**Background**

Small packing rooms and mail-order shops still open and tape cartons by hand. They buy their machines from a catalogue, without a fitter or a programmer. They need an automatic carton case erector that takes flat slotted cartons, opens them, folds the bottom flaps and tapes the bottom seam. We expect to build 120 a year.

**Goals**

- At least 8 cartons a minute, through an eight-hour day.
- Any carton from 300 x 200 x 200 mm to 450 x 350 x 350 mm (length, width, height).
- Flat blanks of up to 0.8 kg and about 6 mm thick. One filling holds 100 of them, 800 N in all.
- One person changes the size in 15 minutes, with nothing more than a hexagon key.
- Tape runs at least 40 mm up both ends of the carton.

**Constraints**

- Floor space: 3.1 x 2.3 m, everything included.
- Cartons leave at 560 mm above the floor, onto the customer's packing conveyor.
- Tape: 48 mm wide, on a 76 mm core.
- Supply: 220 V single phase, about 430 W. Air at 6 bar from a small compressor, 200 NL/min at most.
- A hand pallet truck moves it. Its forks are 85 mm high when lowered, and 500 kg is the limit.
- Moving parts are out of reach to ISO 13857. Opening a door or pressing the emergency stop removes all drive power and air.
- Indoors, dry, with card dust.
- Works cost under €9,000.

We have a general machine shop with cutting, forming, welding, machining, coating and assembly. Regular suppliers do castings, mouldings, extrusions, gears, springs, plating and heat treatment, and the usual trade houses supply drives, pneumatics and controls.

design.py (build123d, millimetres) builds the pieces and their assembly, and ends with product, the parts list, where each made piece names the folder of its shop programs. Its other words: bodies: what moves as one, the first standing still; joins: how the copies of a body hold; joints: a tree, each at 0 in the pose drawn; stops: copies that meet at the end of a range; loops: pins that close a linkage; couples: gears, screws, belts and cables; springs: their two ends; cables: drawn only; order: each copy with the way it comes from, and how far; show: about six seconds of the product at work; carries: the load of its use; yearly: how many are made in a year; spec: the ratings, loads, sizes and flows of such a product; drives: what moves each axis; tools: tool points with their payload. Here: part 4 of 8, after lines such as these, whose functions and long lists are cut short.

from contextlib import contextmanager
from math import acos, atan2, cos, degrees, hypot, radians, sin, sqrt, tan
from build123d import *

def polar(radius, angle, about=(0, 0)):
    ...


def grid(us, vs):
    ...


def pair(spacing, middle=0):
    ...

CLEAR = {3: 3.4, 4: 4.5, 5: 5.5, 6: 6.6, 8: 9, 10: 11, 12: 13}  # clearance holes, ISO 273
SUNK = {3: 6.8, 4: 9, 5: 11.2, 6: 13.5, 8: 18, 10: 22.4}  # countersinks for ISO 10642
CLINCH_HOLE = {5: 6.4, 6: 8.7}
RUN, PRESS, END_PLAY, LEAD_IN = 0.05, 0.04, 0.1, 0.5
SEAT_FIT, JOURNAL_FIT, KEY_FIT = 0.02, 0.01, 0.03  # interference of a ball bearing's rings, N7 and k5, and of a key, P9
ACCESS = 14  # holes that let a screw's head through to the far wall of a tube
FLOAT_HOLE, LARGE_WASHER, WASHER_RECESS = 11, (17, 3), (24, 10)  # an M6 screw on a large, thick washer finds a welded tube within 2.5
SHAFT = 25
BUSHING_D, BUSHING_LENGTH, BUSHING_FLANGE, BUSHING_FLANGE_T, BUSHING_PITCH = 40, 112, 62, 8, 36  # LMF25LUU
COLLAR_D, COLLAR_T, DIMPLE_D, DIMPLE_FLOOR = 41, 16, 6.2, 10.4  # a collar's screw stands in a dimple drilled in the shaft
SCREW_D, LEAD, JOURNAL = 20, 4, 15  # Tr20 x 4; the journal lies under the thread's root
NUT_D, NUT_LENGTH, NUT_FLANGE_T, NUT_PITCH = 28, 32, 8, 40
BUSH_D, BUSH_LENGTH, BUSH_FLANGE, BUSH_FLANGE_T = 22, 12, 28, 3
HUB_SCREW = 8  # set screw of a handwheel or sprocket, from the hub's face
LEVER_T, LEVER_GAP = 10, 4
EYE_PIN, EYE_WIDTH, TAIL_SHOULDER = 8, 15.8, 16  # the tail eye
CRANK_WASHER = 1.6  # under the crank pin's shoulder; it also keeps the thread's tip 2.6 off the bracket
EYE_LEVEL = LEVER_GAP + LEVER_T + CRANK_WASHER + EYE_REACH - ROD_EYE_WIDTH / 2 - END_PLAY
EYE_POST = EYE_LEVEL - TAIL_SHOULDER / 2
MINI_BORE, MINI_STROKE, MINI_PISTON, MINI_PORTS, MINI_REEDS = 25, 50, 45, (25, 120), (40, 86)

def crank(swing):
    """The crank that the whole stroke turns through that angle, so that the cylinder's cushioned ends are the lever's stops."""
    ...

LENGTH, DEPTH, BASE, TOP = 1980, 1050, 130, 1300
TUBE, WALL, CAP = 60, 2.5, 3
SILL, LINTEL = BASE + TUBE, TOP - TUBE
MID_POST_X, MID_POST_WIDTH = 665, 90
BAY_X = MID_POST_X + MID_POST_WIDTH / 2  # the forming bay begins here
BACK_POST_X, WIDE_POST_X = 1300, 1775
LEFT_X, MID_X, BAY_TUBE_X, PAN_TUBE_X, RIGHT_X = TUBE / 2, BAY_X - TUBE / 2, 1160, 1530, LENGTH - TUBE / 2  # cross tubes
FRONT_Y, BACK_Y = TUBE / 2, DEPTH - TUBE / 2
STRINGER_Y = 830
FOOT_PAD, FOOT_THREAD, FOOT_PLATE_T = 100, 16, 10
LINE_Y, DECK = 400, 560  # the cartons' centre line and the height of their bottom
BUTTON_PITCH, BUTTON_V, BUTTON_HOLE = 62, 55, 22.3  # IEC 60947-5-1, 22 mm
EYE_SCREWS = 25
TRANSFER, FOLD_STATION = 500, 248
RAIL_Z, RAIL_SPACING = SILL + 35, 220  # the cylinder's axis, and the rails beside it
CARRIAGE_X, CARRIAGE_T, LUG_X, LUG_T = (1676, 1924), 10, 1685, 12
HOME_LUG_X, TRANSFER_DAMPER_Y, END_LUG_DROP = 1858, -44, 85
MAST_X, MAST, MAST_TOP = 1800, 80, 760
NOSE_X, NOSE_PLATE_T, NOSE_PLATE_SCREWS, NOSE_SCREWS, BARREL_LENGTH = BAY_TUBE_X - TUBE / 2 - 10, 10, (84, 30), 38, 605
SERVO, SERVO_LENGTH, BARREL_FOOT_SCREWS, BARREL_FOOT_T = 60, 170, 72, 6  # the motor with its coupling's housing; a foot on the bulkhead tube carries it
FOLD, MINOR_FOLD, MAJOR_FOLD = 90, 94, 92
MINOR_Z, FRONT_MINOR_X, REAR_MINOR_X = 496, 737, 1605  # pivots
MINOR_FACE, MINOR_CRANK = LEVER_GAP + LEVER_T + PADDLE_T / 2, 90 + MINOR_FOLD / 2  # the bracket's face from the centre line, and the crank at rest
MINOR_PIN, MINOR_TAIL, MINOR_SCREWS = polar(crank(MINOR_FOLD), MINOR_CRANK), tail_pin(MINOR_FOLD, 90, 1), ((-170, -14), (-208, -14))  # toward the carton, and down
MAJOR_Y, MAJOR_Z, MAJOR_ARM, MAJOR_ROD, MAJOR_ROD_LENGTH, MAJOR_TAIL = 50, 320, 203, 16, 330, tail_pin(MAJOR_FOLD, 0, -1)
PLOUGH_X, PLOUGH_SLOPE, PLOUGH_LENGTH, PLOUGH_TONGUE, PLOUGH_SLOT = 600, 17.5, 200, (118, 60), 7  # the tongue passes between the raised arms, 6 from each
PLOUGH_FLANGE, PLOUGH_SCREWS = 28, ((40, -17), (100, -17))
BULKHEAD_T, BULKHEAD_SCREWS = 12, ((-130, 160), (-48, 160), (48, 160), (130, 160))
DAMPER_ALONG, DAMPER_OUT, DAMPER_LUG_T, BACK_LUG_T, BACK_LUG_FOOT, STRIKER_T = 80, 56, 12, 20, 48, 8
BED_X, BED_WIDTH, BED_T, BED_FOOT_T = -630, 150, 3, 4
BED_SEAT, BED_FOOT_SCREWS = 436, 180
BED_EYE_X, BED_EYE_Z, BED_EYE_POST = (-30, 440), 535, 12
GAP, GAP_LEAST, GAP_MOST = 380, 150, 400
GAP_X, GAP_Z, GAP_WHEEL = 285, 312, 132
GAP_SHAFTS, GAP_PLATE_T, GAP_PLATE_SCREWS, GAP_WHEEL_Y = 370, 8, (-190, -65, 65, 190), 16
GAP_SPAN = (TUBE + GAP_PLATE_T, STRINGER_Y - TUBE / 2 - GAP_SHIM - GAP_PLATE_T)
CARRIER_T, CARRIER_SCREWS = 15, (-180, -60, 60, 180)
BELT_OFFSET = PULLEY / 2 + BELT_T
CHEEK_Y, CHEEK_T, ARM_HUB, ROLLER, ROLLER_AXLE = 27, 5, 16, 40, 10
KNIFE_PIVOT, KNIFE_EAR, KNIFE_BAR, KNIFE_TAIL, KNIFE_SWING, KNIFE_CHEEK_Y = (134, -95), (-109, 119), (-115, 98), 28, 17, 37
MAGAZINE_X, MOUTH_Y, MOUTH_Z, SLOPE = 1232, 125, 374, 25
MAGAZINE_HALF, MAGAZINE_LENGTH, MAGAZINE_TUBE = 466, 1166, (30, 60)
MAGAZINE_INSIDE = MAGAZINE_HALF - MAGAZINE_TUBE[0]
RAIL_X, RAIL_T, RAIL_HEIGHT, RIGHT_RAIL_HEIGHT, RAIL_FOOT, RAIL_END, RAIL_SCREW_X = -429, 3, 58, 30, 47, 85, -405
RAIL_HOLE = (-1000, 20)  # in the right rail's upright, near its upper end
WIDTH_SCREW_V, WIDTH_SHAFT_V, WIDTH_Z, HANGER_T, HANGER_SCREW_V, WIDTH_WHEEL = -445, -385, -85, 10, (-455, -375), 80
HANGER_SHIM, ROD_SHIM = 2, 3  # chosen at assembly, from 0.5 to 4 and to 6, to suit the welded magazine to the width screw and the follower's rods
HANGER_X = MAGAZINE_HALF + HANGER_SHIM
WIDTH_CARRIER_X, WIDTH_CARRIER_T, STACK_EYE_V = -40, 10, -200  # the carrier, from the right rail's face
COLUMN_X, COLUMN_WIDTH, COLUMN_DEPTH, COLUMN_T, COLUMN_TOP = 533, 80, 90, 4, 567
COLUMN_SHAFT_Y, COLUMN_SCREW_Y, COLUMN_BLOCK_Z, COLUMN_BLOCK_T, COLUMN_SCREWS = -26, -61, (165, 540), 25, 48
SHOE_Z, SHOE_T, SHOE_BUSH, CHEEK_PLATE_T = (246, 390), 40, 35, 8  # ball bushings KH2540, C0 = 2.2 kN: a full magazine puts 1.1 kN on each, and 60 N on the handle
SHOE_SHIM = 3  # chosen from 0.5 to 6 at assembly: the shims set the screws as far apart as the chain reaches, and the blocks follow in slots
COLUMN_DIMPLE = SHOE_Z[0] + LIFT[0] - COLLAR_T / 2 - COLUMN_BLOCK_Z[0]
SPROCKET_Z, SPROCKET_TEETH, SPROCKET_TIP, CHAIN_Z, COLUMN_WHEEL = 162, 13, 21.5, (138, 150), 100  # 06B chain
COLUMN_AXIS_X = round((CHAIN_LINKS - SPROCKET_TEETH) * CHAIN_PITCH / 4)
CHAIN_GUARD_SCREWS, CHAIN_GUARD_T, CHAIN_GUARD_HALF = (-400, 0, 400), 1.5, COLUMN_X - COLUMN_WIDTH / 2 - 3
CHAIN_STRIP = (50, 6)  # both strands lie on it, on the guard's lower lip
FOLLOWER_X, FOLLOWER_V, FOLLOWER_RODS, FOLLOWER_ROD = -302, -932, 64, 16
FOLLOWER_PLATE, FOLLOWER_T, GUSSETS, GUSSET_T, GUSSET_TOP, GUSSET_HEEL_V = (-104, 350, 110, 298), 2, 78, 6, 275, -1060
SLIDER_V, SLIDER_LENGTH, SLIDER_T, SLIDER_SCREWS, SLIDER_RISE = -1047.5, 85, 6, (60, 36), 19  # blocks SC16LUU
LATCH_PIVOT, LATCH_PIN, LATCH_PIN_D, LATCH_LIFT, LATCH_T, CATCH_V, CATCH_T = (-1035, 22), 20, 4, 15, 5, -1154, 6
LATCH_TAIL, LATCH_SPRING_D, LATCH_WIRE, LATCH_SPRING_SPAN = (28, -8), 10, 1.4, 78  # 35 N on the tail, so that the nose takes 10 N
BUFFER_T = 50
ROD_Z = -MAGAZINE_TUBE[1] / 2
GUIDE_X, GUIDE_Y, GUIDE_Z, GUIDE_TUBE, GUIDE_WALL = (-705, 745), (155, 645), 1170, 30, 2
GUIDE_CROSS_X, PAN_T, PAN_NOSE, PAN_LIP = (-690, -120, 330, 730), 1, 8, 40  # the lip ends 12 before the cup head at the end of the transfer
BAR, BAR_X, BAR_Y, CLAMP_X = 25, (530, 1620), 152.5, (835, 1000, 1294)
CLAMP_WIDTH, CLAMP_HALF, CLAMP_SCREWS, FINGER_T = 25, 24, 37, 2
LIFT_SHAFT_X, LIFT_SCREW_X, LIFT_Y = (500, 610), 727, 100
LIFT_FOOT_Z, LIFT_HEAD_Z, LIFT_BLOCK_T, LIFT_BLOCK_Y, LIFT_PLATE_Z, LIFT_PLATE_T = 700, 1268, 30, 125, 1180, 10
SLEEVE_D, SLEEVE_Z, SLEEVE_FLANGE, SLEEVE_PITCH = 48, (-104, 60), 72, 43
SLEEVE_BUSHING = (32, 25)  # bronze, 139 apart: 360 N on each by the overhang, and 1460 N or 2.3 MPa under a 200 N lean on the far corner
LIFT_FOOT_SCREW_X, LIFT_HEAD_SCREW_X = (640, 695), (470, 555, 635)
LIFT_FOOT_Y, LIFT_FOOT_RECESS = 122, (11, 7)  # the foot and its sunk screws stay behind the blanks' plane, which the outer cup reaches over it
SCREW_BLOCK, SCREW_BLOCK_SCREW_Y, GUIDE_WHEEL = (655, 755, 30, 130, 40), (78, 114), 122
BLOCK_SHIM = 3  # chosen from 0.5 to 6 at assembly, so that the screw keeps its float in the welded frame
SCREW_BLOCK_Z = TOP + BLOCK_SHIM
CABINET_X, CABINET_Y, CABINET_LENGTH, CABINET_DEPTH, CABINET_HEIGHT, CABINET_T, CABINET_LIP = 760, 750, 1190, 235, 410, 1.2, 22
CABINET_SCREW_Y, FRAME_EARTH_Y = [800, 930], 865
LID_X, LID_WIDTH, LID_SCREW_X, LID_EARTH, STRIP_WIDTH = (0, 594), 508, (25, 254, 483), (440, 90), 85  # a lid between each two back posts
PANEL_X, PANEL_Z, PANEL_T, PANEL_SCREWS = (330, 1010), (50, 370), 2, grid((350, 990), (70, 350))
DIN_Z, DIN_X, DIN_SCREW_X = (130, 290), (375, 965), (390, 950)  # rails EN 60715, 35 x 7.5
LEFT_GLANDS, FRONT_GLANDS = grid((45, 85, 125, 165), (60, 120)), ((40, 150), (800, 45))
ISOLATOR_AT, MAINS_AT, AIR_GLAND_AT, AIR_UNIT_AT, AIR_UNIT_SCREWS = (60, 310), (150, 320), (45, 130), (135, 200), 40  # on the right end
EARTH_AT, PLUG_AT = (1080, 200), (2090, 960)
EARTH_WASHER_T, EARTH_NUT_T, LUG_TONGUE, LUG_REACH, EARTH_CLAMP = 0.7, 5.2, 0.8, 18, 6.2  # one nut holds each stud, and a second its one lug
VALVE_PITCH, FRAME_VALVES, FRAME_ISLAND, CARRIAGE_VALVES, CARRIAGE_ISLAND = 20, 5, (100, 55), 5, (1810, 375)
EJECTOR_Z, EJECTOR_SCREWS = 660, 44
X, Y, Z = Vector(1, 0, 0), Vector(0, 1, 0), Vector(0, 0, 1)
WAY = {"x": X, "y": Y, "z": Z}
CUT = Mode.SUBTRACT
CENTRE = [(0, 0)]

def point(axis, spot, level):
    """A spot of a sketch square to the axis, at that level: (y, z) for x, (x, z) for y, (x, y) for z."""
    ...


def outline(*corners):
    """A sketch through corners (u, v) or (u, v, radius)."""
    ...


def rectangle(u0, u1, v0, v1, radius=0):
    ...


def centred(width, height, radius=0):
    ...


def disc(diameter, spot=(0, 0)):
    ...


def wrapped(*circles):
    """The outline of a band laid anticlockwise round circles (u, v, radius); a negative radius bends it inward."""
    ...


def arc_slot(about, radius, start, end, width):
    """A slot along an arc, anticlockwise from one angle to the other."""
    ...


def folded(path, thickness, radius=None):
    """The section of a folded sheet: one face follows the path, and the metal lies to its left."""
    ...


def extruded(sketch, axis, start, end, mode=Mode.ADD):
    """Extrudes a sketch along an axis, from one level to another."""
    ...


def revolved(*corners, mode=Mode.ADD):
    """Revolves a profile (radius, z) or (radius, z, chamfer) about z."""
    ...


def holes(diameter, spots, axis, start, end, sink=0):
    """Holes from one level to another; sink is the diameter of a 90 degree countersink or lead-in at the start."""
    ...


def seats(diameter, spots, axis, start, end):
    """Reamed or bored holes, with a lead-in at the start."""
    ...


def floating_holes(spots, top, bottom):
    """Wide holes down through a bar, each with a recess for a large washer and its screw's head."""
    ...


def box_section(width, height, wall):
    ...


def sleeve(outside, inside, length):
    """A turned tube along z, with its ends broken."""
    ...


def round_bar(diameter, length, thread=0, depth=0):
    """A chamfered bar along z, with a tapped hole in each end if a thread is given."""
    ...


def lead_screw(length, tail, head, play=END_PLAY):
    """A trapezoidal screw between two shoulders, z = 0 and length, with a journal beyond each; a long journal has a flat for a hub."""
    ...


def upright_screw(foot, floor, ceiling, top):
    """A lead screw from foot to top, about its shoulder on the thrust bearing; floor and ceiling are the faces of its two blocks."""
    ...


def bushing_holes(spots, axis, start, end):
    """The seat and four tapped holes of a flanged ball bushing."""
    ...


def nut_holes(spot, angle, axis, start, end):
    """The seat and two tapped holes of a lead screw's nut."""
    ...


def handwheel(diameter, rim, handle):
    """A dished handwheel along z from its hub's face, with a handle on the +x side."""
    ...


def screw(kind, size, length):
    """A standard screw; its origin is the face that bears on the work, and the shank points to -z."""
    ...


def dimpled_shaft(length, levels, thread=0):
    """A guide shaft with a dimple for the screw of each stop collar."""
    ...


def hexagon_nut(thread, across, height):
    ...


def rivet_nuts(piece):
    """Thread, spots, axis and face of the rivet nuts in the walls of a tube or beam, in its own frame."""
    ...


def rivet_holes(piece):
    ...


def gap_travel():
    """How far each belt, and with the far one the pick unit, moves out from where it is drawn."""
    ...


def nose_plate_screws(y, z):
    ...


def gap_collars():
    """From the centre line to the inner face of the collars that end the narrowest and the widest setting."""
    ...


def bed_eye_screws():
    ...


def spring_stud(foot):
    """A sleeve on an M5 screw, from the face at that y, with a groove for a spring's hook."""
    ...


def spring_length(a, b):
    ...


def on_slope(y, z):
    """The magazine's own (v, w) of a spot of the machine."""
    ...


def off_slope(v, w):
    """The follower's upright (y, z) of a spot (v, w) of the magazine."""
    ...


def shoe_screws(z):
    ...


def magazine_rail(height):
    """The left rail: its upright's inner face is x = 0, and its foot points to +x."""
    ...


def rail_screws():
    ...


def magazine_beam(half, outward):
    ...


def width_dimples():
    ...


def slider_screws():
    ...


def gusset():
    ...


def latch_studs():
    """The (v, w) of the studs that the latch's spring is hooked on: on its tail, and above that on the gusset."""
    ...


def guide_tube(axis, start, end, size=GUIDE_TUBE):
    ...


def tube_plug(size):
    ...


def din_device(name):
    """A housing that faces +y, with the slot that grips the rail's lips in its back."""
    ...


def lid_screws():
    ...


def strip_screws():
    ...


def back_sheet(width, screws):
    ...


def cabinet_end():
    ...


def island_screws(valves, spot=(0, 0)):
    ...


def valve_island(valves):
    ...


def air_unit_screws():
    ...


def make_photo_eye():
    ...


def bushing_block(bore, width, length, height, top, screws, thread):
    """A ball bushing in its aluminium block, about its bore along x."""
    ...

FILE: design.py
def make_column_block():
    inside, front, back = COLUMN_T - COLUMN_WIDTH / 2 + 1, COLUMN_T - COLUMN_DEPTH, -COLUMN_T - 2  # it lies on the front wall only
    with BuildPart() as part:
        extruded(outline((inside, back, 6), (inside, front, 6), (36, front, 2), (36, back, 2)), "z", *pair(COLUMN_BLOCK_T))
        holes(SHAFT, [(0, COLUMN_SHAFT_Y)], "z", *pair(COLUMN_BLOCK_T))
        holes(BUSH_D, [(0, COLUMN_SCREW_Y)], "z", *pair(COLUMN_BLOCK_T))
        holes(5, grid(pair(COLUMN_SCREWS - 8, 4), [0]), "y", front, front + 11)
        holes(6, [(COLUMN_SHAFT_Y, 0)], "x", 36, 0)
    return part.part


def make_column_shaft():
    return dimpled_shaft(COLUMN_BLOCK_Z[1] + COLUMN_BLOCK_T - COLUMN_BLOCK_Z[0], [COLUMN_DIMPLE])


def make_column_screw():
    return upright_screw(CHAIN_Z[0], COLUMN_BLOCK_Z[0] + COLUMN_BLOCK_T, COLUMN_BLOCK_Z[1], COLUMN_TOP + 33)


def make_lift_shoe():
    """It takes the nut on either face, and so serves on either side."""
    reach = COLUMN_AXIS_X - MAGAZINE_HALF - CHEEK_PLATE_T - SHOE_SHIM
    with BuildPart() as part:
        extruded(rectangle(-30, reach, 8 - COLUMN_DEPTH, -COLUMN_T - 1, 3), "z", *pair(SHOE_T))
        seats(SHOE_BUSH - SEAT_FIT, [(0, COLUMN_SHAFT_Y)], "z", SHOE_T / 2, -SHOE_T / 2)
        holes(NUT_D + 0.4, [(0, COLUMN_SCREW_Y)], "z", *pair(SHOE_T))
        for side in (-1, 1):
            holes(5, grid(pair(NUT_PITCH), [COLUMN_SCREW_Y]), "z", side * SHOE_T / 2, side * (SHOE_T / 2 - 15))
        holes(8, grid((COLUMN_SHAFT_Y, COLUMN_SCREW_Y), [0]), "x", reach, reach - 22)
    return part.part


def make_shoe_shim():
    with BuildPart() as part:
        extruded(rectangle(8 - COLUMN_DEPTH, -COLUMN_T - 1, *pair(SHOE_T - 2), 2), "x", *pair(SHOE_SHIM))
        holes(CLEAR[8], grid((COLUMN_SHAFT_Y, COLUMN_SCREW_Y), [0]), "x", *pair(SHOE_SHIM))
    return part.part


def make_shoe_bush():
    return sleeve(SHOE_BUSH, SHAFT + RUN, SHOE_T)


def make_lift_cheek():
    with BuildPart() as part:
        extruded(outline((-84, SHOE_Z[0], 4), (-4, SHOE_Z[0], 4), (-4, SHOE_Z[1] + SHOE_T - 1, 3), (-84, SHOE_Z[1] + SHOE_T + 22, 4)), "x", *pair(CHEEK_PLATE_T))
        holes(CLEAR[8], shoe_screws(SHOE_Z[0]) + shoe_screws(SHOE_Z[1]), "x", *pair(CHEEK_PLATE_T))
    return part.part


def make_sprocket():
    step, high = 360 / SPROCKET_TEETH, SPROCKET_Z - sum(CHAIN_Z) / 2
    with BuildPart() as part:
        extruded(disc(30), "z", 0, high + 2.6)
        extruded(disc(2 * SPROCKET_TIP), "z", *pair(5.2, high))
        holes(6.4, [polar(19.9, step * k) for k in range(SPROCKET_TEETH)], "z", *pair(5.2, high))
        holes(JOURNAL, CENTRE, "z", 0, SPROCKET_Z)
        holes(6, [(0, HUB_SCREW)], "x", 18, 0)
    return part.part


def make_lift_chain():
    loop = lambda radius: wrapped((-COLUMN_AXIS_X, 0, radius), (COLUMN_AXIS_X, 0, radius))
    with BuildPart() as part:
        extruded(loop(SPROCKET_TIP + 2.5) - loop(SPROCKET_TIP - 5.5), "z", *CHAIN_Z)
        extruded(loop(SPROCKET_TIP), "z", *pair(5.7, sum(CHAIN_Z) / 2), CUT)
    return part.part


def make_chain_guard():
    top, lip = SILL + CHAIN_GUARD_T, COLUMN_SCREW_Y + CHAIN_STRIP[0] / 2
    with BuildPart() as part:
        extruded(folded([(TUBE - 10, top), (-COLUMN_DEPTH, top), (-COLUMN_DEPTH, BASE), (lip, BASE)], CHAIN_GUARD_T), "x", *pair(2 * CHAIN_GUARD_HALF))
        holes(CLEAR[6], grid(CHAIN_GUARD_SCREWS, [FRONT_Y]), "z", SILL, top)
    return part.part


def make_chain_strip():
    width, thickness = CHAIN_STRIP
    with BuildPart() as part:
        extruded(outline((-CHAIN_GUARD_HALF, 0), (CHAIN_GUARD_HALF, 0), (CHAIN_GUARD_HALF - 15, thickness), (15 - CHAIN_GUARD_HALF, thickness)), "y", *pair(width))
    return part.part


def make_column_handwheel():
    return handwheel(COLUMN_WHEEL, 24, 40)


def make_width_handwheel():
    return handwheel(WIDTH_WHEEL, 18, 30)


def make_magazine_side():
    """Drilled through both walls, so that it serves on either side."""
    with BuildPart() as part:
        extruded(box_section(*MAGAZINE_TUBE, WALL), "y", MAGAZINE_TUBE[0] - MAGAZINE_LENGTH, -CAP)
        holes(ACCESS, [(v, w - ROD_Z) for v, w in (on_slope(*s) for s in shoe_screws(SHOE_Z[1]))], "x", *pair(MAGAZINE_TUBE[0]))
        rivet_holes("Magazine side")
    return part.part


def make_mouth_beam():
    with BuildPart() as part:
        magazine_beam(MAGAZINE_INSIDE, 1)
    return part.part


def make_rear_beam():
    with BuildPart() as part:
        magazine_beam(MAGAZINE_HALF - CAP, -1)
    return part.part


def make_beam_cap():
    with BuildPart() as part:
        extruded(centred(*MAGAZINE_TUBE, WALL + 2), "z", 0, CAP)
    return part.part


def make_left_rail():
    with BuildPart() as part:
        magazine_rail(RAIL_HEIGHT)
        holes(CLEAR[4], [(x - RAIL_X, v) for x, v in rail_screws()], "z", RAIL_T, 0, SUNK[4])
        holes(CLEAR[3], grid(pair(EYE_SCREWS, STACK_EYE_V), [RAIL_HEIGHT - 24]), "x", 0, -RAIL_T, SUNK[3])
        holes(8, [(STACK_EYE_V, RAIL_HEIGHT - 24)], "x", 0, -RAIL_T)
    return part.part


def make_right_rail():
    with BuildPart() as part:
        magazine_rail(RIGHT_RAIL_HEIGHT)
        holes(CLEAR[6], [RAIL_HOLE], "x", 0, -RAIL_T)
        mirror(about=Plane.YZ, mode=Mode.REPLACE)
    return part.part


def make_stack_eye():
    """It looks out of its flat face, with its lens in the rail's hole."""
    with BuildPart() as part:
        add(make_photo_eye())
        extruded(disc(7.5), "z", 0, 0.5 - RAIL_T)
    return part.part


def make_rail_lip():
    """It holds the front blank back by its lower edge."""
    with BuildPart() as part:
        extruded(outline((-18, 0), (18, 0), (18, 14, 5), (-18, 14, 5)), "y", 0, 2)
    return part.part


def make_hanger():
    with BuildPart() as part:
        extruded(outline((HANGER_SCREW_V[0] - 18, ROD_Z + 14, 5), (HANGER_SCREW_V[0] - 18, WIDTH_Z - 24, 20), (HANGER_SCREW_V[1] + 14, WIDTH_Z - 24, 20), (HANGER_SCREW_V[1] + 14, ROD_Z + 14, 5)), "x", *pair(HANGER_T))
        holes(BUSH_D, [(WIDTH_SCREW_V, WIDTH_Z)], "x", *pair(HANGER_T))
        holes(CLEAR[8], [(WIDTH_SHAFT_V, WIDTH_Z)], "x", *pair(HANGER_T))
        holes(CLEAR[6], grid(HANGER_SCREW_V, [ROD_Z]), "x", *pair(HANGER_T))
    return part.part


def make_hanger_shim():
    with BuildPart() as part:
        extruded(rectangle(HANGER_SCREW_V[0] - 14, HANGER_SCREW_V[1] + 12, ROD_Z - 24, ROD_Z + 12, 3), "x", *pair(HANGER_SHIM))
        holes(CLEAR[6], grid(HANGER_SCREW_V, [ROD_Z]), "x", *pair(HANGER_SHIM))
    return part.part


def make_width_shaft():
    return dimpled_shaft(2 * HANGER_X, width_dimples(), 8)


def make_width_screw():
    return lead_screw(2 * (HANGER_X - BUSH_FLANGE_T), BUSH_LENGTH + BUSH_FLANGE_T, BUSH_LENGTH + BUSH_FLANGE_T + 34)


def make_width_carrier():
    with BuildPart() as part:
        extruded(outline((WIDTH_SCREW_V - 70, END_PLAY), (WIDTH_SCREW_V - 34, WIDTH_Z - 34, 12), (WIDTH_SHAFT_V + 36, WIDTH_Z - 34, 12), (WIDTH_SHAFT_V + 70, END_PLAY)), "x", 0, WIDTH_CARRIER_T)
        bushing_holes([(WIDTH_SHAFT_V, WIDTH_Z)], "x", 0, WIDTH_CARRIER_T)
        nut_holes((WIDTH_SCREW_V, WIDTH_Z), 0, "x", 0, WIDTH_CARRIER_T)
    return part.part


def make_follower_rod():
    length = MAGAZINE_LENGTH - 2 * MAGAZINE_TUBE[0] - ROD_SHIM
    with BuildPart() as part:
        extruded(disc(FOLLOWER_ROD), "z", 0, length)
        holes(8, CENTRE, "z", 0, 20)
        holes(8, CENTRE, "z", length, length - 20)
    return part.part


def make_rod_shim():
    with BuildPart() as part:
        extruded(disc(FOLLOWER_ROD + 4) - disc(CLEAR[8]), "z", 0, ROD_SHIM)
    return part.part


def make_follower_block():
    return bushing_block(FOLLOWER_ROD, 50, SLIDER_LENGTH, 38.5, SLIDER_RISE, SLIDER_SCREWS, 5)


def make_follower_buffer():
    """If the latch is lifted with no blanks in, the two take the follower's 17 J in 33 mm, and keep it a finger's width from the beam."""
    return sleeve(32, FOLLOWER_ROD - 0.5, BUFFER_T)


def make_slider_plate():
    with BuildPart() as part:
        extruded(rectangle(*pair(FOLLOWER_RODS + 52), SLIDER_V - SLIDER_LENGTH / 2 - 14, SLIDER_V + SLIDER_LENGTH / 2 - 1, 4), "z", -SLIDER_T, 0)
        holes(CLEAR[5], slider_screws(), "z", -SLIDER_T, 0)
    return part.part


def make_gusset():
    with BuildPart() as part:
        gusset()
    return part.part


def make_latch_gusset():
    with BuildPart() as part:
        gusset()
        holes(6, [off_slope(*LATCH_PIVOT)], "x", *pair(GUSSET_T))
        holes(LATCH_PIN_D, [off_slope(*polar(LATCH_PIN, 0, LATCH_PIVOT))], "x", *pair(GUSSET_T))
        holes(5, [off_slope(*latch_studs()[1])], "x", *pair(GUSSET_T))
    return part.part


def make_follower_plate():
    x0, x1, z0, z1 = FOLLOWER_PLATE
    with BuildPart() as part:
        extruded(folded([(0, z0), (0, z1), (-14, z1)], FOLLOWER_T), "x", x0, x1)
    return part.part


def make_latch():
    """About its pivot: the nose rides up over the catch, and the hook drops behind it, level with the pivot so that the pull can't lift it."""
    hook = CATCH_V - LATCH_PIVOT[0]
    with BuildPart() as part:
        extruded(outline((36, 13, 6), (hook - 34, 20, 4), (hook - 36, 10, 3), (hook - 5, -8, 1), (hook, -8), (hook, 3), (-26, 3, 8), (-10, -16, 8), (36, -16, 6)), "x", 0, LATCH_T)
        holes(EYE_PIN + 0.2, CENTRE, "x", 0, LATCH_T)
        extruded(arc_slot((0, 0), LATCH_PIN, 0.3, LATCH_LIFT - 0.3, LATCH_PIN_D + 0.2), "x", 0, LATCH_T, CUT)
        holes(5, [LATCH_TAIL], "x", LATCH_T, 0)
    return part.part


def make_latch_catch():
    with BuildPart() as part:
        extruded(outline((-14, 0), (14, 0), (14, LATCH_PIVOT[1] + 2, 3), (-14, LATCH_PIVOT[1] + 2, 3)), "y", 0, CATCH_T)
    return part.part


def make_latch_screw():
    r = (EYE_PIN - RUN) / 2
    with BuildPart() as part:
        revolved((0, -9), (3, -9, LEAD_IN), (3, 0), (r, 0), (r, 6), (6.5, 6), (6.5, 9.1, LEAD_IN), (0, 9.1))
        extruded(centred(14, 1.6), "z", 7.5, 9.1, CUT)
    return part.part


def make_latch_pin():
    return round_bar(LATCH_PIN_D, 12)


def make_latch_stud():
    return spring_stud(KNIFE_CHEEK_Y + CHEEK_T + LATCH_T)


def make_latch_spring():
    return sleeve(LATCH_SPRING_D, LATCH_SPRING_D - 2 * LATCH_WIRE, spring_length(*latch_studs()))


# ---- Top guide

def make_near_guide_rail():
    with BuildPart() as part:
        guide_tube("x", *GUIDE_X)
    return part.part


def make_far_guide_rail():
    with BuildPart() as part:
        guide_tube("x", *GUIDE_X)
    return part.part


def make_guide_cross_tube():
    with BuildPart() as part:
        guide_tube("y", GUIDE_Y[0] + GUIDE_TUBE / 2, GUIDE_Y[1] - GUIDE_TUBE / 2)
    return part.part


def make_guide_pan():
    """It lies over the carton's top flaps; the lip leads them in, between the rails' plugs."""
    end, (near, far) = GUIDE_X[1] + PAN_NOSE, GUIDE_Y
    with BuildPart() as part:
        extruded(rectangle(*GUIDE_X, near - 8, far + 8), "z", -PAN_T, 0)
        extruded(folded([(GUIDE_X[1], -PAN_T), (end, -PAN_T), polar(PAN_LIP, 25, (end, -PAN_T))], PAN_T, 2), "y", near + GUIDE_TUBE / 2 + 2, far - GUIDE_TUBE / 2 - 2)
    return part.part


def make_guide_plug():
    return tube_plug(GUIDE_TUBE)


def make_bar_plug():
    return tube_plug(BAR)


def make_lift_plate():
    with BuildPart() as part:
        extruded(outline((LIFT_SHAFT_X[0] - 38, TUBE + 4, 8), (GUIDE_X[1] + 6, TUBE + 4, 8), (GUIDE_X[1] + 6, GUIDE_Y[0] - GUIDE_TUBE / 2), (LIFT_SHAFT_X[0] - 38, GUIDE_Y[0] - GUIDE_TUBE / 2)), "z", 0, LIFT_PLATE_T)
        holes(SLEEVE_D + 0.3, grid(LIFT_SHAFT_X, [LIFT_Y]), "z", 0, LIFT_PLATE_T)
        holes(5, [spot for x in LIFT_SHAFT_X for spot in sleeve_screws(x, LIFT_Y)], "z", 0, LIFT_PLATE_T)
        nut_holes((LIFT_SCREW_X, LIFT_Y), 90, "z", 0, LIFT_PLATE_T)
    return part.part


def sleeve_screws(x=0, y=0):
    return grid(pair(SLEEVE_PITCH, x), pair(SLEEVE_PITCH, y))

def make_lift_sleeve():
    """Its flange lies on z = 0; the room between its bushings holds grease."""
    (low, high), r, flange, seat, length = SLEEVE_Z, SLEEVE_D / 2, SLEEVE_FLANGE / 2, SLEEVE_BUSHING[0] / 2, SLEEVE_BUSHING[1]
    with BuildPart() as part:
        revolved((seat, low, LEAD_IN), (r, low, LEAD_IN), (r, 0), (flange, 0, LEAD_IN), (flange, BUSHING_FLANGE_T, LEAD_IN), (r, BUSHING_FLANGE_T), (r, high, LEAD_IN),
                 (seat, high, LEAD_IN), (seat, high - length), (14, high - length), (14, low + length), (seat, low + length))
        holes(CLEAR[5], sleeve_screws(), "z", 0, BUSHING_FLANGE_T)
    return part.part


def make_sleeve_bushing():
    bore, outside, length = (SHAFT + RUN + PRESS) / 2, (SLEEVE_BUSHING[0] + PRESS) / 2, SLEEVE_BUSHING[1]  # the bore closes as it is pressed in
    with BuildPart() as part:
        revolved((bore, 0, LEAD_IN), (outside, 0, LEAD_IN), (outside, length, LEAD_IN), (bore, length, LEAD_IN))
    return part.part


def lift_block(x0, x1, screw_x, face):
    """A bar behind the frame's front tubes that holds one end of both lift shafts."""
    extruded(rectangle(TUBE, face, 0, LIFT_BLOCK_T), "x", x0, x1)
    seats(SHAFT, grid(LIFT_SHAFT_X, [LIFT_Y]), "z", LIFT_BLOCK_T, 0)
    holes(6, grid(LIFT_SHAFT_X, [LIFT_BLOCK_T / 2]), "y", face, LIFT_Y)
    holes(CLEAR[6], grid(screw_x, [LIFT_BLOCK_T / 2]), "y", face, TUBE)


def make_lift_foot():
    with BuildPart() as part:
        lift_block(LIFT_SHAFT_X[0] - 25, LIFT_SCREW_X + 23, LIFT_FOOT_SCREW_X, LIFT_FOOT_Y)
        holes(LIFT_FOOT_RECESS[0], grid(LIFT_FOOT_SCREW_X, [LIFT_BLOCK_T / 2]), "y", LIFT_FOOT_Y, LIFT_FOOT_Y - LIFT_FOOT_RECESS[1])
        seats(BUSH_D, [(LIFT_SCREW_X, LIFT_Y)], "z", LIFT_BLOCK_T, 0)
    return part.part


def make_lift_head():
    with BuildPart() as part:
        lift_block(LIFT_HEAD_SCREW_X[0] - 12, LIFT_HEAD_SCREW_X[-1] + 12, LIFT_HEAD_SCREW_X, LIFT_BLOCK_Y)
    return part.part


def make_lift_shaft():
    return round_bar(SHAFT, LIFT_HEAD_Z + LIFT_BLOCK_T - LIFT_FOOT_Z)


def make_guide_screw():
    return upright_screw(LIFT_FOOT_Z + LIFT_BLOCK_T - BUSH_LENGTH, LIFT_FOOT_Z + LIFT_BLOCK_T, SCREW_BLOCK_Z, SCREW_BLOCK_Z + SCREW_BLOCK[4] + 38)


def make_screw_block():
    x0, x1, y0, y1, height = SCREW_BLOCK
    with BuildPart() as part:
        extruded(rectangle(y0, y1, 0, height), "x", x0, x1)
        seats(BUSH_D, [(LIFT_SCREW_X, LIFT_Y)], "z", 0, height)
        floating_holes(grid([MID_X], SCREW_BLOCK_SCREW_Y), height, 0)
    return part.part


def make_block_shim():
    x0, _, y0, y1, _ = SCREW_BLOCK
    with BuildPart() as part:
        extruded(rectangle(x0, 2 * MID_X - x0, y0, y1, 3), "z", 0, BLOCK_SHIM)
        holes(FLOAT_HOLE, grid([MID_X], SCREW_BLOCK_SCREW_Y), "z", 0, BLOCK_SHIM)
    return part.part


def make_guide_handwheel():
    return handwheel(GUIDE_WHEEL, 32, 55)


def make_blank_bar():
    with BuildPart() as part:
        guide_tube("x", *BAR_X, BAR)
    return part.part


def make_finger_clamp():
    """About the bar's axis, x; the finger shuts its slot on the +z side."""
    slot = BAR / 2 + 0.2
    with BuildPart() as part:
        extruded(rectangle(-CLAMP_HALF, CLAMP_HALF, -CLAMP_HALF, slot), "x", *pair(CLAMP_WIDTH))
        extruded(centred(2 * slot, 2 * slot), "x", *pair(CLAMP_WIDTH), CUT)
        holes(4, grid([0], pair(CLAMP_SCREWS)), "z", slot, slot - 10)
        holes(6, CENTRE, "y", CLAMP_HALF, 0)
    return part.part


def make_finger():
    """It holds the front blank back by its top edge."""
    knee = (0, -CLAMP_HALF - 14)
    with BuildPart() as part:
        extruded(folded([polar(28, 240, knee), knee, (0, CLAMP_HALF)], FINGER_T), "x", *pair(CLAMP_WIDTH))
        holes(CLEAR[4], grid([0], pair(CLAMP_SCREWS)), "y", -FINGER_T, 0)
    return part.part


def make_clamp_knob():
    with BuildPart() as part:
        revolved((0, 0), (3, 0, LEAD_IN), (3, 20), (7, 20), (8, 27), (16, 29), (16, 39, 2), (0, 39))
        holes(9, [polar(18, 60 * k) for k in range(6)], "z", 26, 40)
    return part.part


# ---- Controls and air

def make_cabinet():
    deep, high, lip = CABINET_DEPTH, CABINET_HEIGHT, CABINET_LIP
    with BuildPart() as part:
        extruded(folded([(deep, high - lip), (deep, high), (0, high), (0, 0), (deep, 0), (deep, lip)], CABINET_T), "x", 0, CABINET_LENGTH - 1.5)
        holes(CLINCH_HOLE[5], lid_screws() + strip_screws(), "y", deep - CABINET_T, deep)
        holes(CLINCH_HOLE[5], island_screws(FRAME_VALVES, FRAME_ISLAND), "y", 0, CABINET_T)
        holes(CLEAR[5], PANEL_SCREWS, "y", 0, CABINET_T)
        holes(CLEAR[6], [EARTH_AT], "y", 0, CABINET_T)
        holes(16.2, FRONT_GLANDS, "y", 0, CABINET_T)
        holes(CLEAR[6], [(x - CABINET_X, y - CABINET_Y) for x, y in grid((BAY_TUBE_X, PAN_TUBE_X), CABINET_SCREW_Y)], "z", 0, CABINET_T)
        holes(2 * LUG_REACH + 6, [(PAN_TUBE_X - CABINET_X, FRAME_EARTH_Y - CABINET_Y)], "z", 0, CABINET_T)
    return part.part


def make_cabinet_left_end():
    with BuildPart() as part:
        cabinet_end()
        holes(16.2, LEFT_GLANDS, "x", 0, 1.5)
    return part.part


def make_cabinet_right_end():
    with BuildPart() as part:
        cabinet_end()
        holes(16.2, [MAINS_AT, AIR_GLAND_AT], "x", 0, 1.5)
        holes(BUTTON_HOLE, [ISOLATOR_AT], "x", 0, 1.5)
        holes(CLINCH_HOLE[5], air_unit_screws(), "x", 0, 1.5)
    return part.part


def make_cabinet_lid():
    with BuildPart() as part:
        back_sheet(LID_WIDTH, LID_SCREW_X)
        holes(CLEAR[6], [LID_EARTH], "y", 0, CABINET_T)
        extruded(Sketch([rectangle(*pair(90, LID_WIDTH / 2), *pair(5, z), 2) for foot in (60, 286) for z in range(foot, foot + 80, 16)]), "y", 0, CABINET_T, CUT)
    return part.part


def make_cabinet_strip():
    """It stays on, behind a post."""
    with BuildPart() as part:
        back_sheet(STRIP_WIDTH, [STRIP_WIDTH / 2])
    return part.part


def make_mounting_panel():
    with BuildPart() as part:
        extruded(rectangle(*PANEL_X, *PANEL_Z, 4), "y", 0, PANEL_T)
        holes(CLINCH_HOLE[5], PANEL_SCREWS + grid(DIN_SCREW_X, DIN_Z), "y", 0, PANEL_T)
    return part.part


def make_din_rail():
    with BuildPart() as part:
        extruded(outline((0, -13.5), (6.5, -13.5), (6.5, -17.5), (7.5, -17.5), (7.5, -12.5), (1, -12.5), (1, 12.5), (7.5, 12.5), (7.5, 17.5), (6.5, 17.5), (6.5, 13.5), (0, 13.5)), "x", *DIN_X)
        holes(CLEAR[5], grid(DIN_SCREW_X, [0]), "y", 0, 1)
    return part.part


def make_breaker():
    return din_device("Breaker")


def make_power_supply():
    return din_device("Power supply")


def make_servo_drive():
    return din_device("Servo drive")


def make_controller():
    return din_device("Controller")


def make_safety_relay():
    return din_device("Safety relay")


def make_contactor():
    return din_device("Contactor")


def make_terminal_strip():
    return din_device("Terminal strip")


def make_earth_terminals():
    return din_device("Earth terminals")


def make_fuse_terminals():
    return din_device("Fuse terminals")


def make_isolator():
    with BuildPart() as part:
        extruded(disc(22), "z", -42, 0)
        extruded(centred(64, 64, 6), "z", 0, 8)
        extruded(disc(50), "z", 8, 24)
        extruded(centred(56, 14, 6), "z", 24, 44)
    return part.part


def make_earth_stud():
    return screw("Hexagon bolt", 6, 20)


def make_earth_washer():
    with BuildPart() as part:
        extruded(disc(11) - disc(6.4), "z", 0, EARTH_WASHER_T)
    return part.part


def make_earth_nut():
    return hexagon_nut(6, 10, EARTH_NUT_T)


def make_earth_lug():
    """Its crimped barrel points along +x."""
    with BuildPart() as part:
        extruded(wrapped((0, 0, 5.5), (10, 0, 2)) - disc(6.4), "z", 0, LUG_TONGUE)
        extruded(disc(4.4, (0, 2.3)), "x", 9, LUG_REACH)
    return part.part


def make_mains_plug():
    """Along z from its cord grip."""
    with BuildPart() as part:
        revolved((0, 0), (11, 0, 2), (13, 25), (25, 50), (25, 88), (21.8, 88), (21.8, 125), (19, 125), (19, 90), (0, 90))
        for angle in (90, 210, 330):
            extruded(disc(5, polar(8.75, angle)), "z", 90, 122)
    return part.part


def make_air_unit():
    """It stands off its wall along z; y is up."""
    with BuildPart() as part:
        extruded(centred(110, 40, 4), "z", 22, 62)
        extruded(centred(AIR_UNIT_SCREWS + 16, 30, 3), "z", 0, 22)
        extruded(disc(36, (0, 42)), "y", -110, -20)
        extruded(disc(30, (0, 42)), "y", 20, 62)
        extruded(rectangle(-52, -26, 28, 56, 3), "y", 20, 58)
        extruded(disc(30), "z", 62, 80)
        holes(CLEAR[5], grid(pair(AIR_UNIT_SCREWS), [0]), "z", 0, 62)
        holes(10, grid(pair(AIR_UNIT_SCREWS), [0]), "z", 12, 62)
    return part.part


def make_frame_valves():
    return valve_island(FRAME_VALVES)


def make_carriage_valves():
    return valve_island(CARRIAGE_VALVES)


def make_ejector():
    with BuildPart() as part:
        extruded(centred(64, 70, 4), "z", 0, 20)
        extruded(disc(18, (0, 10)), "y", 35, 62)
        holes(CLEAR[4], grid(pair(EJECTOR_SCREWS), [0]), "z", 0, 20)
    return part.part


# ==== Places, joints and order of assembly

PLACES, BODIES, JOINS, JOINTS, LOOPS, COUPLES, STOPS, DRIVES, SPRINGS, CABLES = {}, {"frame": []}, [], [], [], [], [], [], [], []
STEPS = [[]]
HERE = Location()


def at(spot, axis=Z, across=None):
    """A place at that spot, with the piece's z along axis and its x along across."""
    return Plane(Vector(spot), across or (Y if abs(axis.X) > 0.9 else X), axis).location


def put(copies, way=None, travel=100, **words):
    STEPS[-1].append({"put": copies, **({"from": tuple(way), "travel": travel} if way else {}), **words})


@contextmanager
def bench(name, way=None, travel=100, **words):
    """What is fitted inside is built aside, and then put in as one."""
    STEPS.append([])
    yield
    steps = STEPS.pop()
    STEPS[-1].append({"group": name, "steps": steps})
    put(["@" + name], way, travel, **words)


class Unit:
    """A frame of reference on one body, in which pieces are placed in their order of assembly."""

    def __init__(self, body="frame", origin=HERE):
        self.body, self.origin = body, origin
        BODIES.setdefault(body, [])

    def point(self, *spot):
        return (self.origin * Pos(*spot)).position

    def way(self, direction):
        return self.point(direction) - self.point(0, 0, 0)

    def inner(self, place, body=None):
        return Unit(body or self.body, self.origin * place)

    def place(self, piece, place=HERE, **joins):
        PLACES.setdefault(piece, []).append(self.origin * place)
        copy = f"{piece}-{len(PLACES[piece])}"
        BODIES[self.body].append(copy)
        for kind, others in joins.items():
            JOINS.extend([copy, other, kind] for other in ([others] if isinstance(others, str) else others))
        return copy

    def fit(self, piece, place=HERE, way=None, travel=100, **joins):
        copy = self.place(piece, place, **joins)
        put([copy], way and self.way(way), travel)
        return copy

    def path(self, *moves):
        return [tuple(self.way(move)) for move in moves]

    def several(self, piece, spots, axis, level, side, travel=40, then=None, **joins):
        """Copies on a pattern, each with its z toward that side, from which it comes; then is a further move outward."""
        way = WAY[axis] * side
        copies = [self.place(piece, at(point(axis, spot, level), way), **joins) for spot in spots]
        put(copies, path=self.path(way * travel, *then)) if then else put(copies, self.way(way), travel)
        return copies

    def screws(self, piece, spots, axis, level, side, *then):
        return self.several(piece, spots, axis, level, side, int(piece.rpartition("x")[2]) + 4, then)

    def floating_screws(self, piece, spots, top, *then):
        self.several("Large washer", spots, "z", top - WASHER_RECESS[1], 1)
        self.screws(piece, spots, "z", top - WASHER_RECESS[1] + LARGE_WASHER[1], 1, *then)

    def rivet(self, copy, only=0):
        """Sets the rivet nuts of a tube or beam, or only those of the walls that face that way."""
        piece, _, number = copy.rpartition("-")
        tube = Unit(self.body, PLACES[piece][int(number) - 1])
        for size, spots, axis, face in rivet_nuts(piece):
            if face * only >= 0:
                tube.several(f"Rivet nut M{size}", spots, axis, face, 1 if face > 0 else -1, 15, press=copy)

    def joint(self, kind, body, spot, axis, **words):
        """A new body on this one, in the same frame of reference."""
        JOINTS.append({"name": body, "type": kind, "on": self.body, "moves": body, "at": tuple(self.point(spot)), "axis": tuple(self.way(axis)), **words})
        return Unit(body, self.origin)

    def loop(self, other, spot, axis):
        LOOPS.append({"between": [self.body, other.body], "at": tuple(self.point(spot)), "axis": tuple(self.way(axis))})

    def flanged(self, piece, place, travel, spots):
        """A bushing whose flange is screwed to the face at that place."""
        seat = self.inner(place)
        copy = seat.fit(piece, HERE, -Z, travel)
        seat.screws("Cap screw M5x16", spots, "z", -BUSHING_FLANGE_T, -1)
        return copy

    def bushing(self, place):
        return self.flanged("Ball bushing", place, BUSHING_LENGTH + 5, grid(pair(BUSHING_PITCH), pair(BUSHING_PITCH)))

    def nut_screws(self, place):
        self.inner(place).screws("Cap screw M5x16", grid(pair(NUT_PITCH), [0]), "z", -NUT_FLANGE_T, -1)

    def bush(self, place, seat):
        return self.inner(place).fit("Screw bush", HERE, -Z, 20, press=seat)

    def set_screw(self, place, radius, length, *then):
        """A set screw along the place's x, whose tip bears at that radius."""
        return self.inner(place).screws(f"Set screw M6x{length}", CENTRE, "x", radius + length, 1, *then)[0]

    def collar_screw(self, place):
        self.set_screw(place * Pos(Z=COLLAR_T / 2), DIMPLE_FLOOR - 0.4, 10)

    def hub(self, piece, place, *then):
        """A handwheel or sprocket on the flat of a lead screw's journal."""
        copy = self.inner(place).fit(piece, HERE, Z, 40)
        self.set_screw(place * Pos(0, 0, HUB_SCREW), JOURNAL / 2 - 1, 8, *then)
        return copy


def stops(joint, *ends):
    STOPS.extend({"joint": joint, "at": value, "between": [a, b]} for value, a, b in ends)


def lead(slide, spindle, nut, shaft, sign=1):
    COUPLES.append({"follows": slide.body, "drive": spindle.body, "ratio": sign * LEAD / 360, "between": [nut, shaft], "unit": True})


def thrust_bearing(base, spindle, floor, way):
    """It lies on the flange of the bush in the block whose face is at that place."""
    place = floor * Pos(Z=BUSH_FLANGE_T)
    put([base.place("Thrust washer", place), spindle.place("Thrust race", place)], way, 80)


def turns(travel, sign=1):
    """The range of a lead screw, in degrees, for that range of its slide."""
    return sorted(sign * end * 360 / LEAD for end in travel)


def air_cylinder(base, lever, pieces, tail, pin, level, travel, then=()):
    """A cylinder in the base's xy plane, between a tail pin on the base and a pin on the lever."""
    tail, pin = Vector(*tail, level), Vector(*pin, level)
    along = (pin - tail).normalized()
    barrel = base.joint("hinge", f"{lever.body} cylinder", tail, Z)
    rod = barrel.joint("slide", f"{lever.body} rod", pin, along)
    rod.loop(lever, pin, Z)
    copies = [barrel.place(pieces[0], at(tail, Z, along)), rod.place(pieces[1], at(pin, Z, along))]
    put(copies, path=base.path(Z * travel, *then))
    return copies, barrel.inner(at(tail, Z, along))


def eye_post(base, tail, plate):
    """Screwed on from behind a plate of that thickness."""
    base.fit("Eye post", Pos(*tail), Z, 30)
    base.screws(f"Countersunk screw M6x{16 if plate == LEVER_T else 20}", [tail], "z", -plate, -1)


def crank_drive(base, lever, tail, crank_angle, nut=True, then=(), screw_then=()):
    """Pivot and cylinder of a lever that turns about the base's z, above its face z = 0. Gives the frame of the cylinder's barrel."""
    start, end = next(joint["range"] for joint in JOINTS if joint["name"] == lever.body)
    pin, face = polar(crank(end - start), crank_angle), LEVER_GAP + LEVER_T + CRANK_WASHER
    moving = base.inner(HERE, lever.body)
    base.fit("Pivot screw", HERE, Z, 38)
    if nut:
        base.several("Pivot nut", CENTRE, "z", -LEVER_T, -1, 15)
    moving.fit("Crank washer", Pos(*pin, face - CRANK_WASHER), Z, 30)
    moving.fit("Crank spacer", Pos(*pin, face + END_PLAY), Z, 30)
    copies, barrel = air_cylinder(base, lever, ("Mini cylinder", "Mini rod"), tail, pin, EYE_LEVEL, 30 if then else 40, then)
    base.several("Tail screw", [tail], "z", EYE_POST, 1, 30, screw_then)
    moving.fit("Crank screw", Pos(*pin, face), Z, 40)
    stops(lever.body, (start, *copies), (end, *copies))
    reach = MINI_STROKE / 2 / tan(radians(end - start) / 2)  # what is left of the crank at its ends
    DRIVES.append({"joint": lever.body, "by": copies, "rated": round(0.24 * reach, 1), "peak": round(0.29 * reach, 1), "speed": 250})  # 247 and 295 N at 6 bar
    return barrel


def bearing(size, place, shaft, seat, way):
    """Both rings of a ball bearing; shaft and seat are each a unit and the copy that the ring is pressed on or into."""
    inner, outer = shaft[0].place(f"Bearing {size} inner", place), seat[0].place(f"Bearing {size} outer", place)
    JOINS.extend([[inner, shaft[1], "press"], [outer, seat[1], "press"]])
    put([inner, outer], seat[0].way(way), 70)


def following(piece, ahead=1):
    """The name that a copy of this piece will have when it is placed."""
    return f"{piece}-{len(PLACES.get(piece, [])) + ahead}"


def copies(piece, shape):
    return [place * shape for place in PLACES[piece]]


frame = Unit()

# ---- The welded frame, from the base up
low, high = BASE + TUBE / 2, LINTEL + TUBE / 2
front_rail = frame.fit("Front base rail", Pos(0, FRONT_Y, low))
base_tubes = [frame.fit(piece, Pos(x, 0, low), Y, weld=front_rail) for piece, x in (
    ("Cross tube", LEFT_X), ("Bulkhead tube", MID_X), ("Bay tube", BAY_TUBE_X), ("Pan tube", PAN_TUBE_X), ("End tube", RIGHT_X))]
back_rail = frame.fit("Back base rail", Pos(0, BACK_Y, low), Y, weld=base_tubes)
frame.fit("Stringer", Pos(0, STRINGER_Y, low), Z, weld=base_tubes[:2])
frame.fit("Floor pan", Pos(PAN_TUBE_X + TUBE / 2, TUBE, SILL - WALL - 2), Z, weld=[front_rail, *base_tubes[3:]])
for rail, y in ((front_rail, FRONT_Y), (back_rail, BACK_Y)):
    frame.several("Tube cap", [(y, low)], "x", CAP, -1, weld=rail)
    frame.several("Tube cap", [(y, low)], "x", LENGTH - CAP, 1, weld=rail)
    for x in (LEFT_X, RIGHT_X):
        frame.fit("Foot plate", Pos(x, y, BASE), -Z, 30, weld=rail)
front_posts = [frame.fit(piece, place, Z, weld=front_rail) for piece, place in (
    ("Hinge post", Pos(LEFT_X, FRONT_Y)), ("Front mid post", Pos(MID_POST_X, FRONT_Y)), ("Guard post", at((RIGHT_X, FRONT_Y, SILL + LINTEL), -Z, Y)))]
back_posts = [frame.fit(piece, Pos(x, BACK_Y), Z, weld=back_rail) for piece, x in (
    ("Guard post", LEFT_X), ("Back mid post", MID_POST_X), ("Back post", BACK_POST_X), ("Corner post", RIGHT_X))]
frame.fit("Bed tube", Pos(LEFT_X, 0, BED_SEAT - TUBE / 2), -X, weld=[front_posts[0], back_posts[0]])
top_rails = [frame.fit("Front top rail", Pos(0, FRONT_Y, high), Z, weld=front_posts[:2]), frame.fit("Back top rail", Pos(0, BACK_Y, high), Z, weld=back_posts)]
frame.fit("Cross tube", Pos(LEFT_X, 0, high), Z, weld=top_rails)
top_mid_tube = frame.fit("Top mid tube", Pos(MID_X, 0, high), Z, weld=top_rails)
end_rail = frame.fit("End top rail", Pos(RIGHT_X, 0, high), Z, weld=[top_rails[1], front_posts[2]])
for rail, y, end in zip(top_rails, (FRONT_Y, BACK_Y), (BAY_X, LENGTH)):
    frame.several("Tube cap", [(y, high)], "x", CAP, -1, weld=rail)
    frame.several("Tube cap", [(y, high)], "x", end - CAP, 1, weld=rail)
frame.several("Tube cap", [(RIGHT_X, high)], "y", CAP, -1, weld=end_rail)
wide_post = frame.fit("Wide post", Pos(WIDE_POST_X, 0), -Y, weld=[front_rail, front_posts[2]])
frame.fit("Left column", Pos(MAGAZINE_X - COLUMN_X, 0), -Y, weld=[front_rail, front_posts[1]])
frame.fit("Right column", Pos(MAGAZINE_X + COLUMN_X, 0), -Y, weld=[front_rail, wide_post])
frame.fit("End lug", Pos(RIGHT_X - TUBE / 2 - DAMPER_LUG_T, LINE_Y + TRANSFER_DAMPER_Y, RAIL_Z), Z, weld=base_tubes[4])
for tube in list(BODIES["frame"]):
    frame.rivet(tube)
for x, y in grid((LEFT_X, RIGHT_X), (FRONT_Y, BACK_Y)):
    with bench(following("Levelling foot").lower(), -Z, 60):
        frame.fit("Levelling foot", Pos(x, y))
        frame.fit("Nut M16", at((x, y, BASE - FOOT_PLATE_T), -Z), Z, 80)

# ---- Transfer cylinder, bulkhead and major folders
carriage = frame.joint("slide", "transfer", (MAST_X, LINE_Y, RAIL_Z), -X, range=[0, TRANSFER])
nose = frame.inner(Pos(NOSE_X, LINE_Y, RAIL_Z))
with bench("transfer cylinder", Z, 150):
    transfer_cylinder = [nose.place("Transfer cylinder"), carriage.place("Transfer rod", Pos(LUG_X, LINE_Y, RAIL_Z))]
    put(transfer_cylinder)
    nose.fit("Nose plate", HERE, X, 620)
    nose.screws("Cap screw M6x20", grid(pair(NOSE_SCREWS), pair(NOSE_SCREWS)), "x", NOSE_PLATE_T, 1)
    for x in (LUG_X - 6, LUG_X + LUG_T):  # the carriage's forked lug drops between them, and the front one is then tightened
        carriage.several("Rod nut", [(LINE_Y, RAIL_Z)], "x", x, 1)
frame.screws("Cap screw M6x20", nose_plate_screws(LINE_Y, BASE + TUBE / 2), "x", NOSE_X, -1)
frame.several("Cap screw M6x16", grid([MID_X], pair(BARREL_FOOT_SCREWS, LINE_Y)), "z", SILL + BARREL_FOOT_T, 1, 150)
end_damper = nose.fit("Damper", at((LUG_X - TRANSFER - NOSE_X, TRANSFER_DAMPER_Y, 0), -X), -X, 90)
nose.several("Damper nut", [(TRANSFER_DAMPER_Y, 0)], "x", NOSE_PLATE_T, 1, 60)
DRIVES.append({"joint": "transfer", "by": transfer_cylinder, "rated": 360, "peak": 630, "speed": 500})  # 0.64 N m at 3000 rpm on a lead of 10; the drive limits the peak
major_base = lambda side: frame.inner(at((BAY_X + BULKHEAD_T, LINE_Y + side * MAJOR_Y, MAJOR_Z), X, Y * side))
with bench("bulkhead", Z, 200):
    frame.fit("Bulkhead", Pos(BAY_X, LINE_Y))
    for side in (-1, 1):
        eye_post(major_base(side), (MAJOR_TAIL[0], side * MAJOR_TAIL[1]), BULKHEAD_T)
frame.screws("Cap screw M6x25", [(LINE_Y + u, z) for u, z in BULKHEAD_SCREWS], "x", BAY_X + BULKHEAD_T, 1)
barrels = {}
for name, side in (("near major folder", -1), ("far major folder", 1)):
    base = major_base(side)
    lever = base.joint("hinge", name, (0, 0, 0), Z * side, range=[0, MAJOR_FOLD])
    rest = lever.inner(Rot(Z=side * (FOLD - MAJOR_FOLD)))
    with bench(name, X, 60):
        arm = rest.fit("Major arm", Pos(Z=LEVER_GAP + LEVER_T / 2) * Rot(X=90 - 90 * side))
        rest.fit("Major rod", Pos(MAJOR_ARM, 0, LEVER_GAP), Z, 30, weld=arm)
        rest.fit("Pivot bush", HERE, -Z, 30, press=arm)
    barrels[name] = crank_drive(base, lever, (MAJOR_TAIL[0], side * MAJOR_TAIL[1]), -side * MAJOR_FOLD / 2, nut=False)


def minor_folder(body, name, place):
    """A paddle that hangs before the carton's end flap and turns it up; the unit's x points at the carton."""
    base = body.inner(place * at((0, -MINOR_FACE, 0), Y, X))
    lever = base.joint("hinge", name, (0, 0, 0), -Z, range=[0, MINOR_FOLD])
    base.fit("Minor bracket")
    eye_post(base, MINOR_TAIL, LEVER_T)
    with bench(name, base.way(Z), 60):
        arm = lever.fit("Minor lever")
        lever.fit("Paddle", HERE, Z, 30, weld=arm)
        lever.fit("Pivot bush", HERE, -Z, 30, press=arm)
    barrels[name] = crank_drive(base, lever, MINOR_TAIL, MINOR_CRANK)
    return base


# ---- Belt gap slide
gap = frame.inner(Pos(GAP_X, 0, GAP_Z))
gap_spindle = gap.joint("hinge", "belt gap screw", (0, LINE_Y, 0), Y, range=turns(gap_travel()), holds_by=["Gap nut-1", "Gap screw-1"])
SIDES = {"near": -1, "far": 1}
belt_y = {name: LINE_Y + side * (GAP / 2 + BELT_OFFSET) for name, side in SIDES.items()}
slides = {name: gap.joint("slide", f"{name} belt unit", (0, belt_y[name], 0), Y * side, range=gap_travel()) for name, side in SIDES.items()}
with bench("gap slide", path=[[0, 0, 130], [0, 90, 0], [0, 0, 1100]]):
    faces = {name: lambda u, out, y=belt_y[name], side=side: at((u, y + out * side * CARRIER_T / 2, 0), -Y * side * out) for name, side in SIDES.items()}
    gap_screw = gap_spindle.place("Gap screw", at((0, GAP_SPAN[0] + BUSH_FLANGE_T, 0), Y, X))
    gap_nuts = {name: slide.place("Gap nut", faces[name](0, -1)) for name, slide in slides.items()}
    put([gap_screw, *gap_nuts.values()])
    bushings = {}
    for name, side in SIDES.items():
        slides[name].fit("Belt carrier", Pos(0, belt_y[name]), Y * side, 220)
        slides[name].nut_screws(faces[name](0, -1))
        bushings[name] = [slides[name].bushing(faces[name](u, 1)) for u in pair(GAP_SHAFTS)][0]
        lead(slides[name], gap_spindle, gap_nuts[name], gap_screw)
    collar_at = lambda side, reach: at((-GAP_SHAFTS / 2, LINE_Y + side * reach, 0), Y * side, Z)
    inner_reach, outer_reach = gap_collars()
    inner_collars = {name: gap.fit("Stop collar", collar_at(side, inner_reach), -X) for name, side in SIDES.items()}
    put([gap.place("Gap shaft", at((u, GAP_SPAN[0], 0), Y, Z)) for u in pair(GAP_SHAFTS)], Y, 760)
    for name, side in SIDES.items():
        outer = gap.fit("Stop collar", collar_at(side, outer_reach), Y * side, 130)
        for reach in gap_collars():
            gap.collar_screw(collar_at(side, reach))
        stops(slides[name].body, *[(end, bushings[name], collar) for end, collar in zip(gap_travel(), (inner_collars[name], outer))])
    for y, side in zip(GAP_SPAN, (-1, 1)):
        with bench(f"gap plate at {y:.0f}", Y * side, 110):
            plate = gap.fit("Gap plate", Pos(0, y - GAP_PLATE_T * (side < 0)))
            gap.bush(at((0, y, 0), Y * side), plate)
        gap.screws("Cap screw M8x20", grid(pair(GAP_SHAFTS), [0]), "y", y + side * GAP_PLATE_T, side)
frame.fit("Gap shim", Pos(GAP_X, GAP_SPAN[1] + GAP_PLATE_T, BASE + TUBE / 2), -Z, 70)
for y, side in zip(GAP_SPAN, (1, -1)):
    gap.screws("Cap screw M6x20", grid(GAP_PLATE_SCREWS, [BASE + TUBE / 2 - GAP_Z]), "y", y, side)
gap_spindle.hub("Gap handwheel", at((0, GAP_WHEEL_Y, 0), -Y, X), X * 60, Z * 80)

# ---- Exit bed
with bench("bed", path=[[0, 0, 150], [-1400, 0, 0]]):
    bed = frame.fit("Bed", Pos(0, LINE_Y))
    for x in (LEFT_X, BAY_X + BULKHEAD_T / 2):
        frame.fit("Bed foot", Pos(x, LINE_Y, BED_SEAT), -Z, weld=bed)
    with bench("front minor unit", X, 260):
        front_minor = minor_folder(frame, "front minor folder", Pos(FRONT_MINOR_X, LINE_Y, MINOR_Z))
        front_minor.several("Folder spacer", MINOR_SCREWS, "z", -LEVER_T, -1)
        front_minor.screws("Cap screw M6x20", MINOR_SCREWS, "z", 0, 1)
    front_minor.screws("Button screw M6x12", MINOR_SCREWS, "z", MINOR_FACE - BED_WIDTH / 2, -1)
    plough = frame.inner(Pos(PLOUGH_X, LINE_Y, DECK) * Rot(Y=PLOUGH_SLOPE))
    with bench("plough", plough.way(Z), 60):
        ramp = plough.fit("Plough")
        for side in (-1, 1):
            plough.several("Clinch nut M5", PLOUGH_SCREWS, "y", side * (BED_WIDTH / 2 - 2 * BED_T - END_PLAY), -side, press=ramp)
    for side in (-1, 1):
        plough.screws("Button screw M5x10", PLOUGH_SCREWS, "y", side * BED_WIDTH / 2, side)
    frame.several("Eye spacer", bed_eye_screws(), "y", LINE_Y - BED_WIDTH / 2 + BED_T, 1)
    frame.several("Photo eye", grid(BED_EYE_X, [BED_EYE_Z]), "y", LINE_Y - BED_WIDTH / 2 + BED_T + BED_EYE_POST, 1)
    frame.screws("Cap screw M3x25", bed_eye_screws(), "y", LINE_Y - BED_WIDTH / 2, -1)
frame.screws("Cap screw M6x16", grid((LEFT_X, BAY_X + BULKHEAD_T / 2), pair(BED_FOOT_SCREWS, LINE_Y)), "z", BED_SEAT + BED_FOOT_T, 1)

# ---- Side belts
belt_units = {}
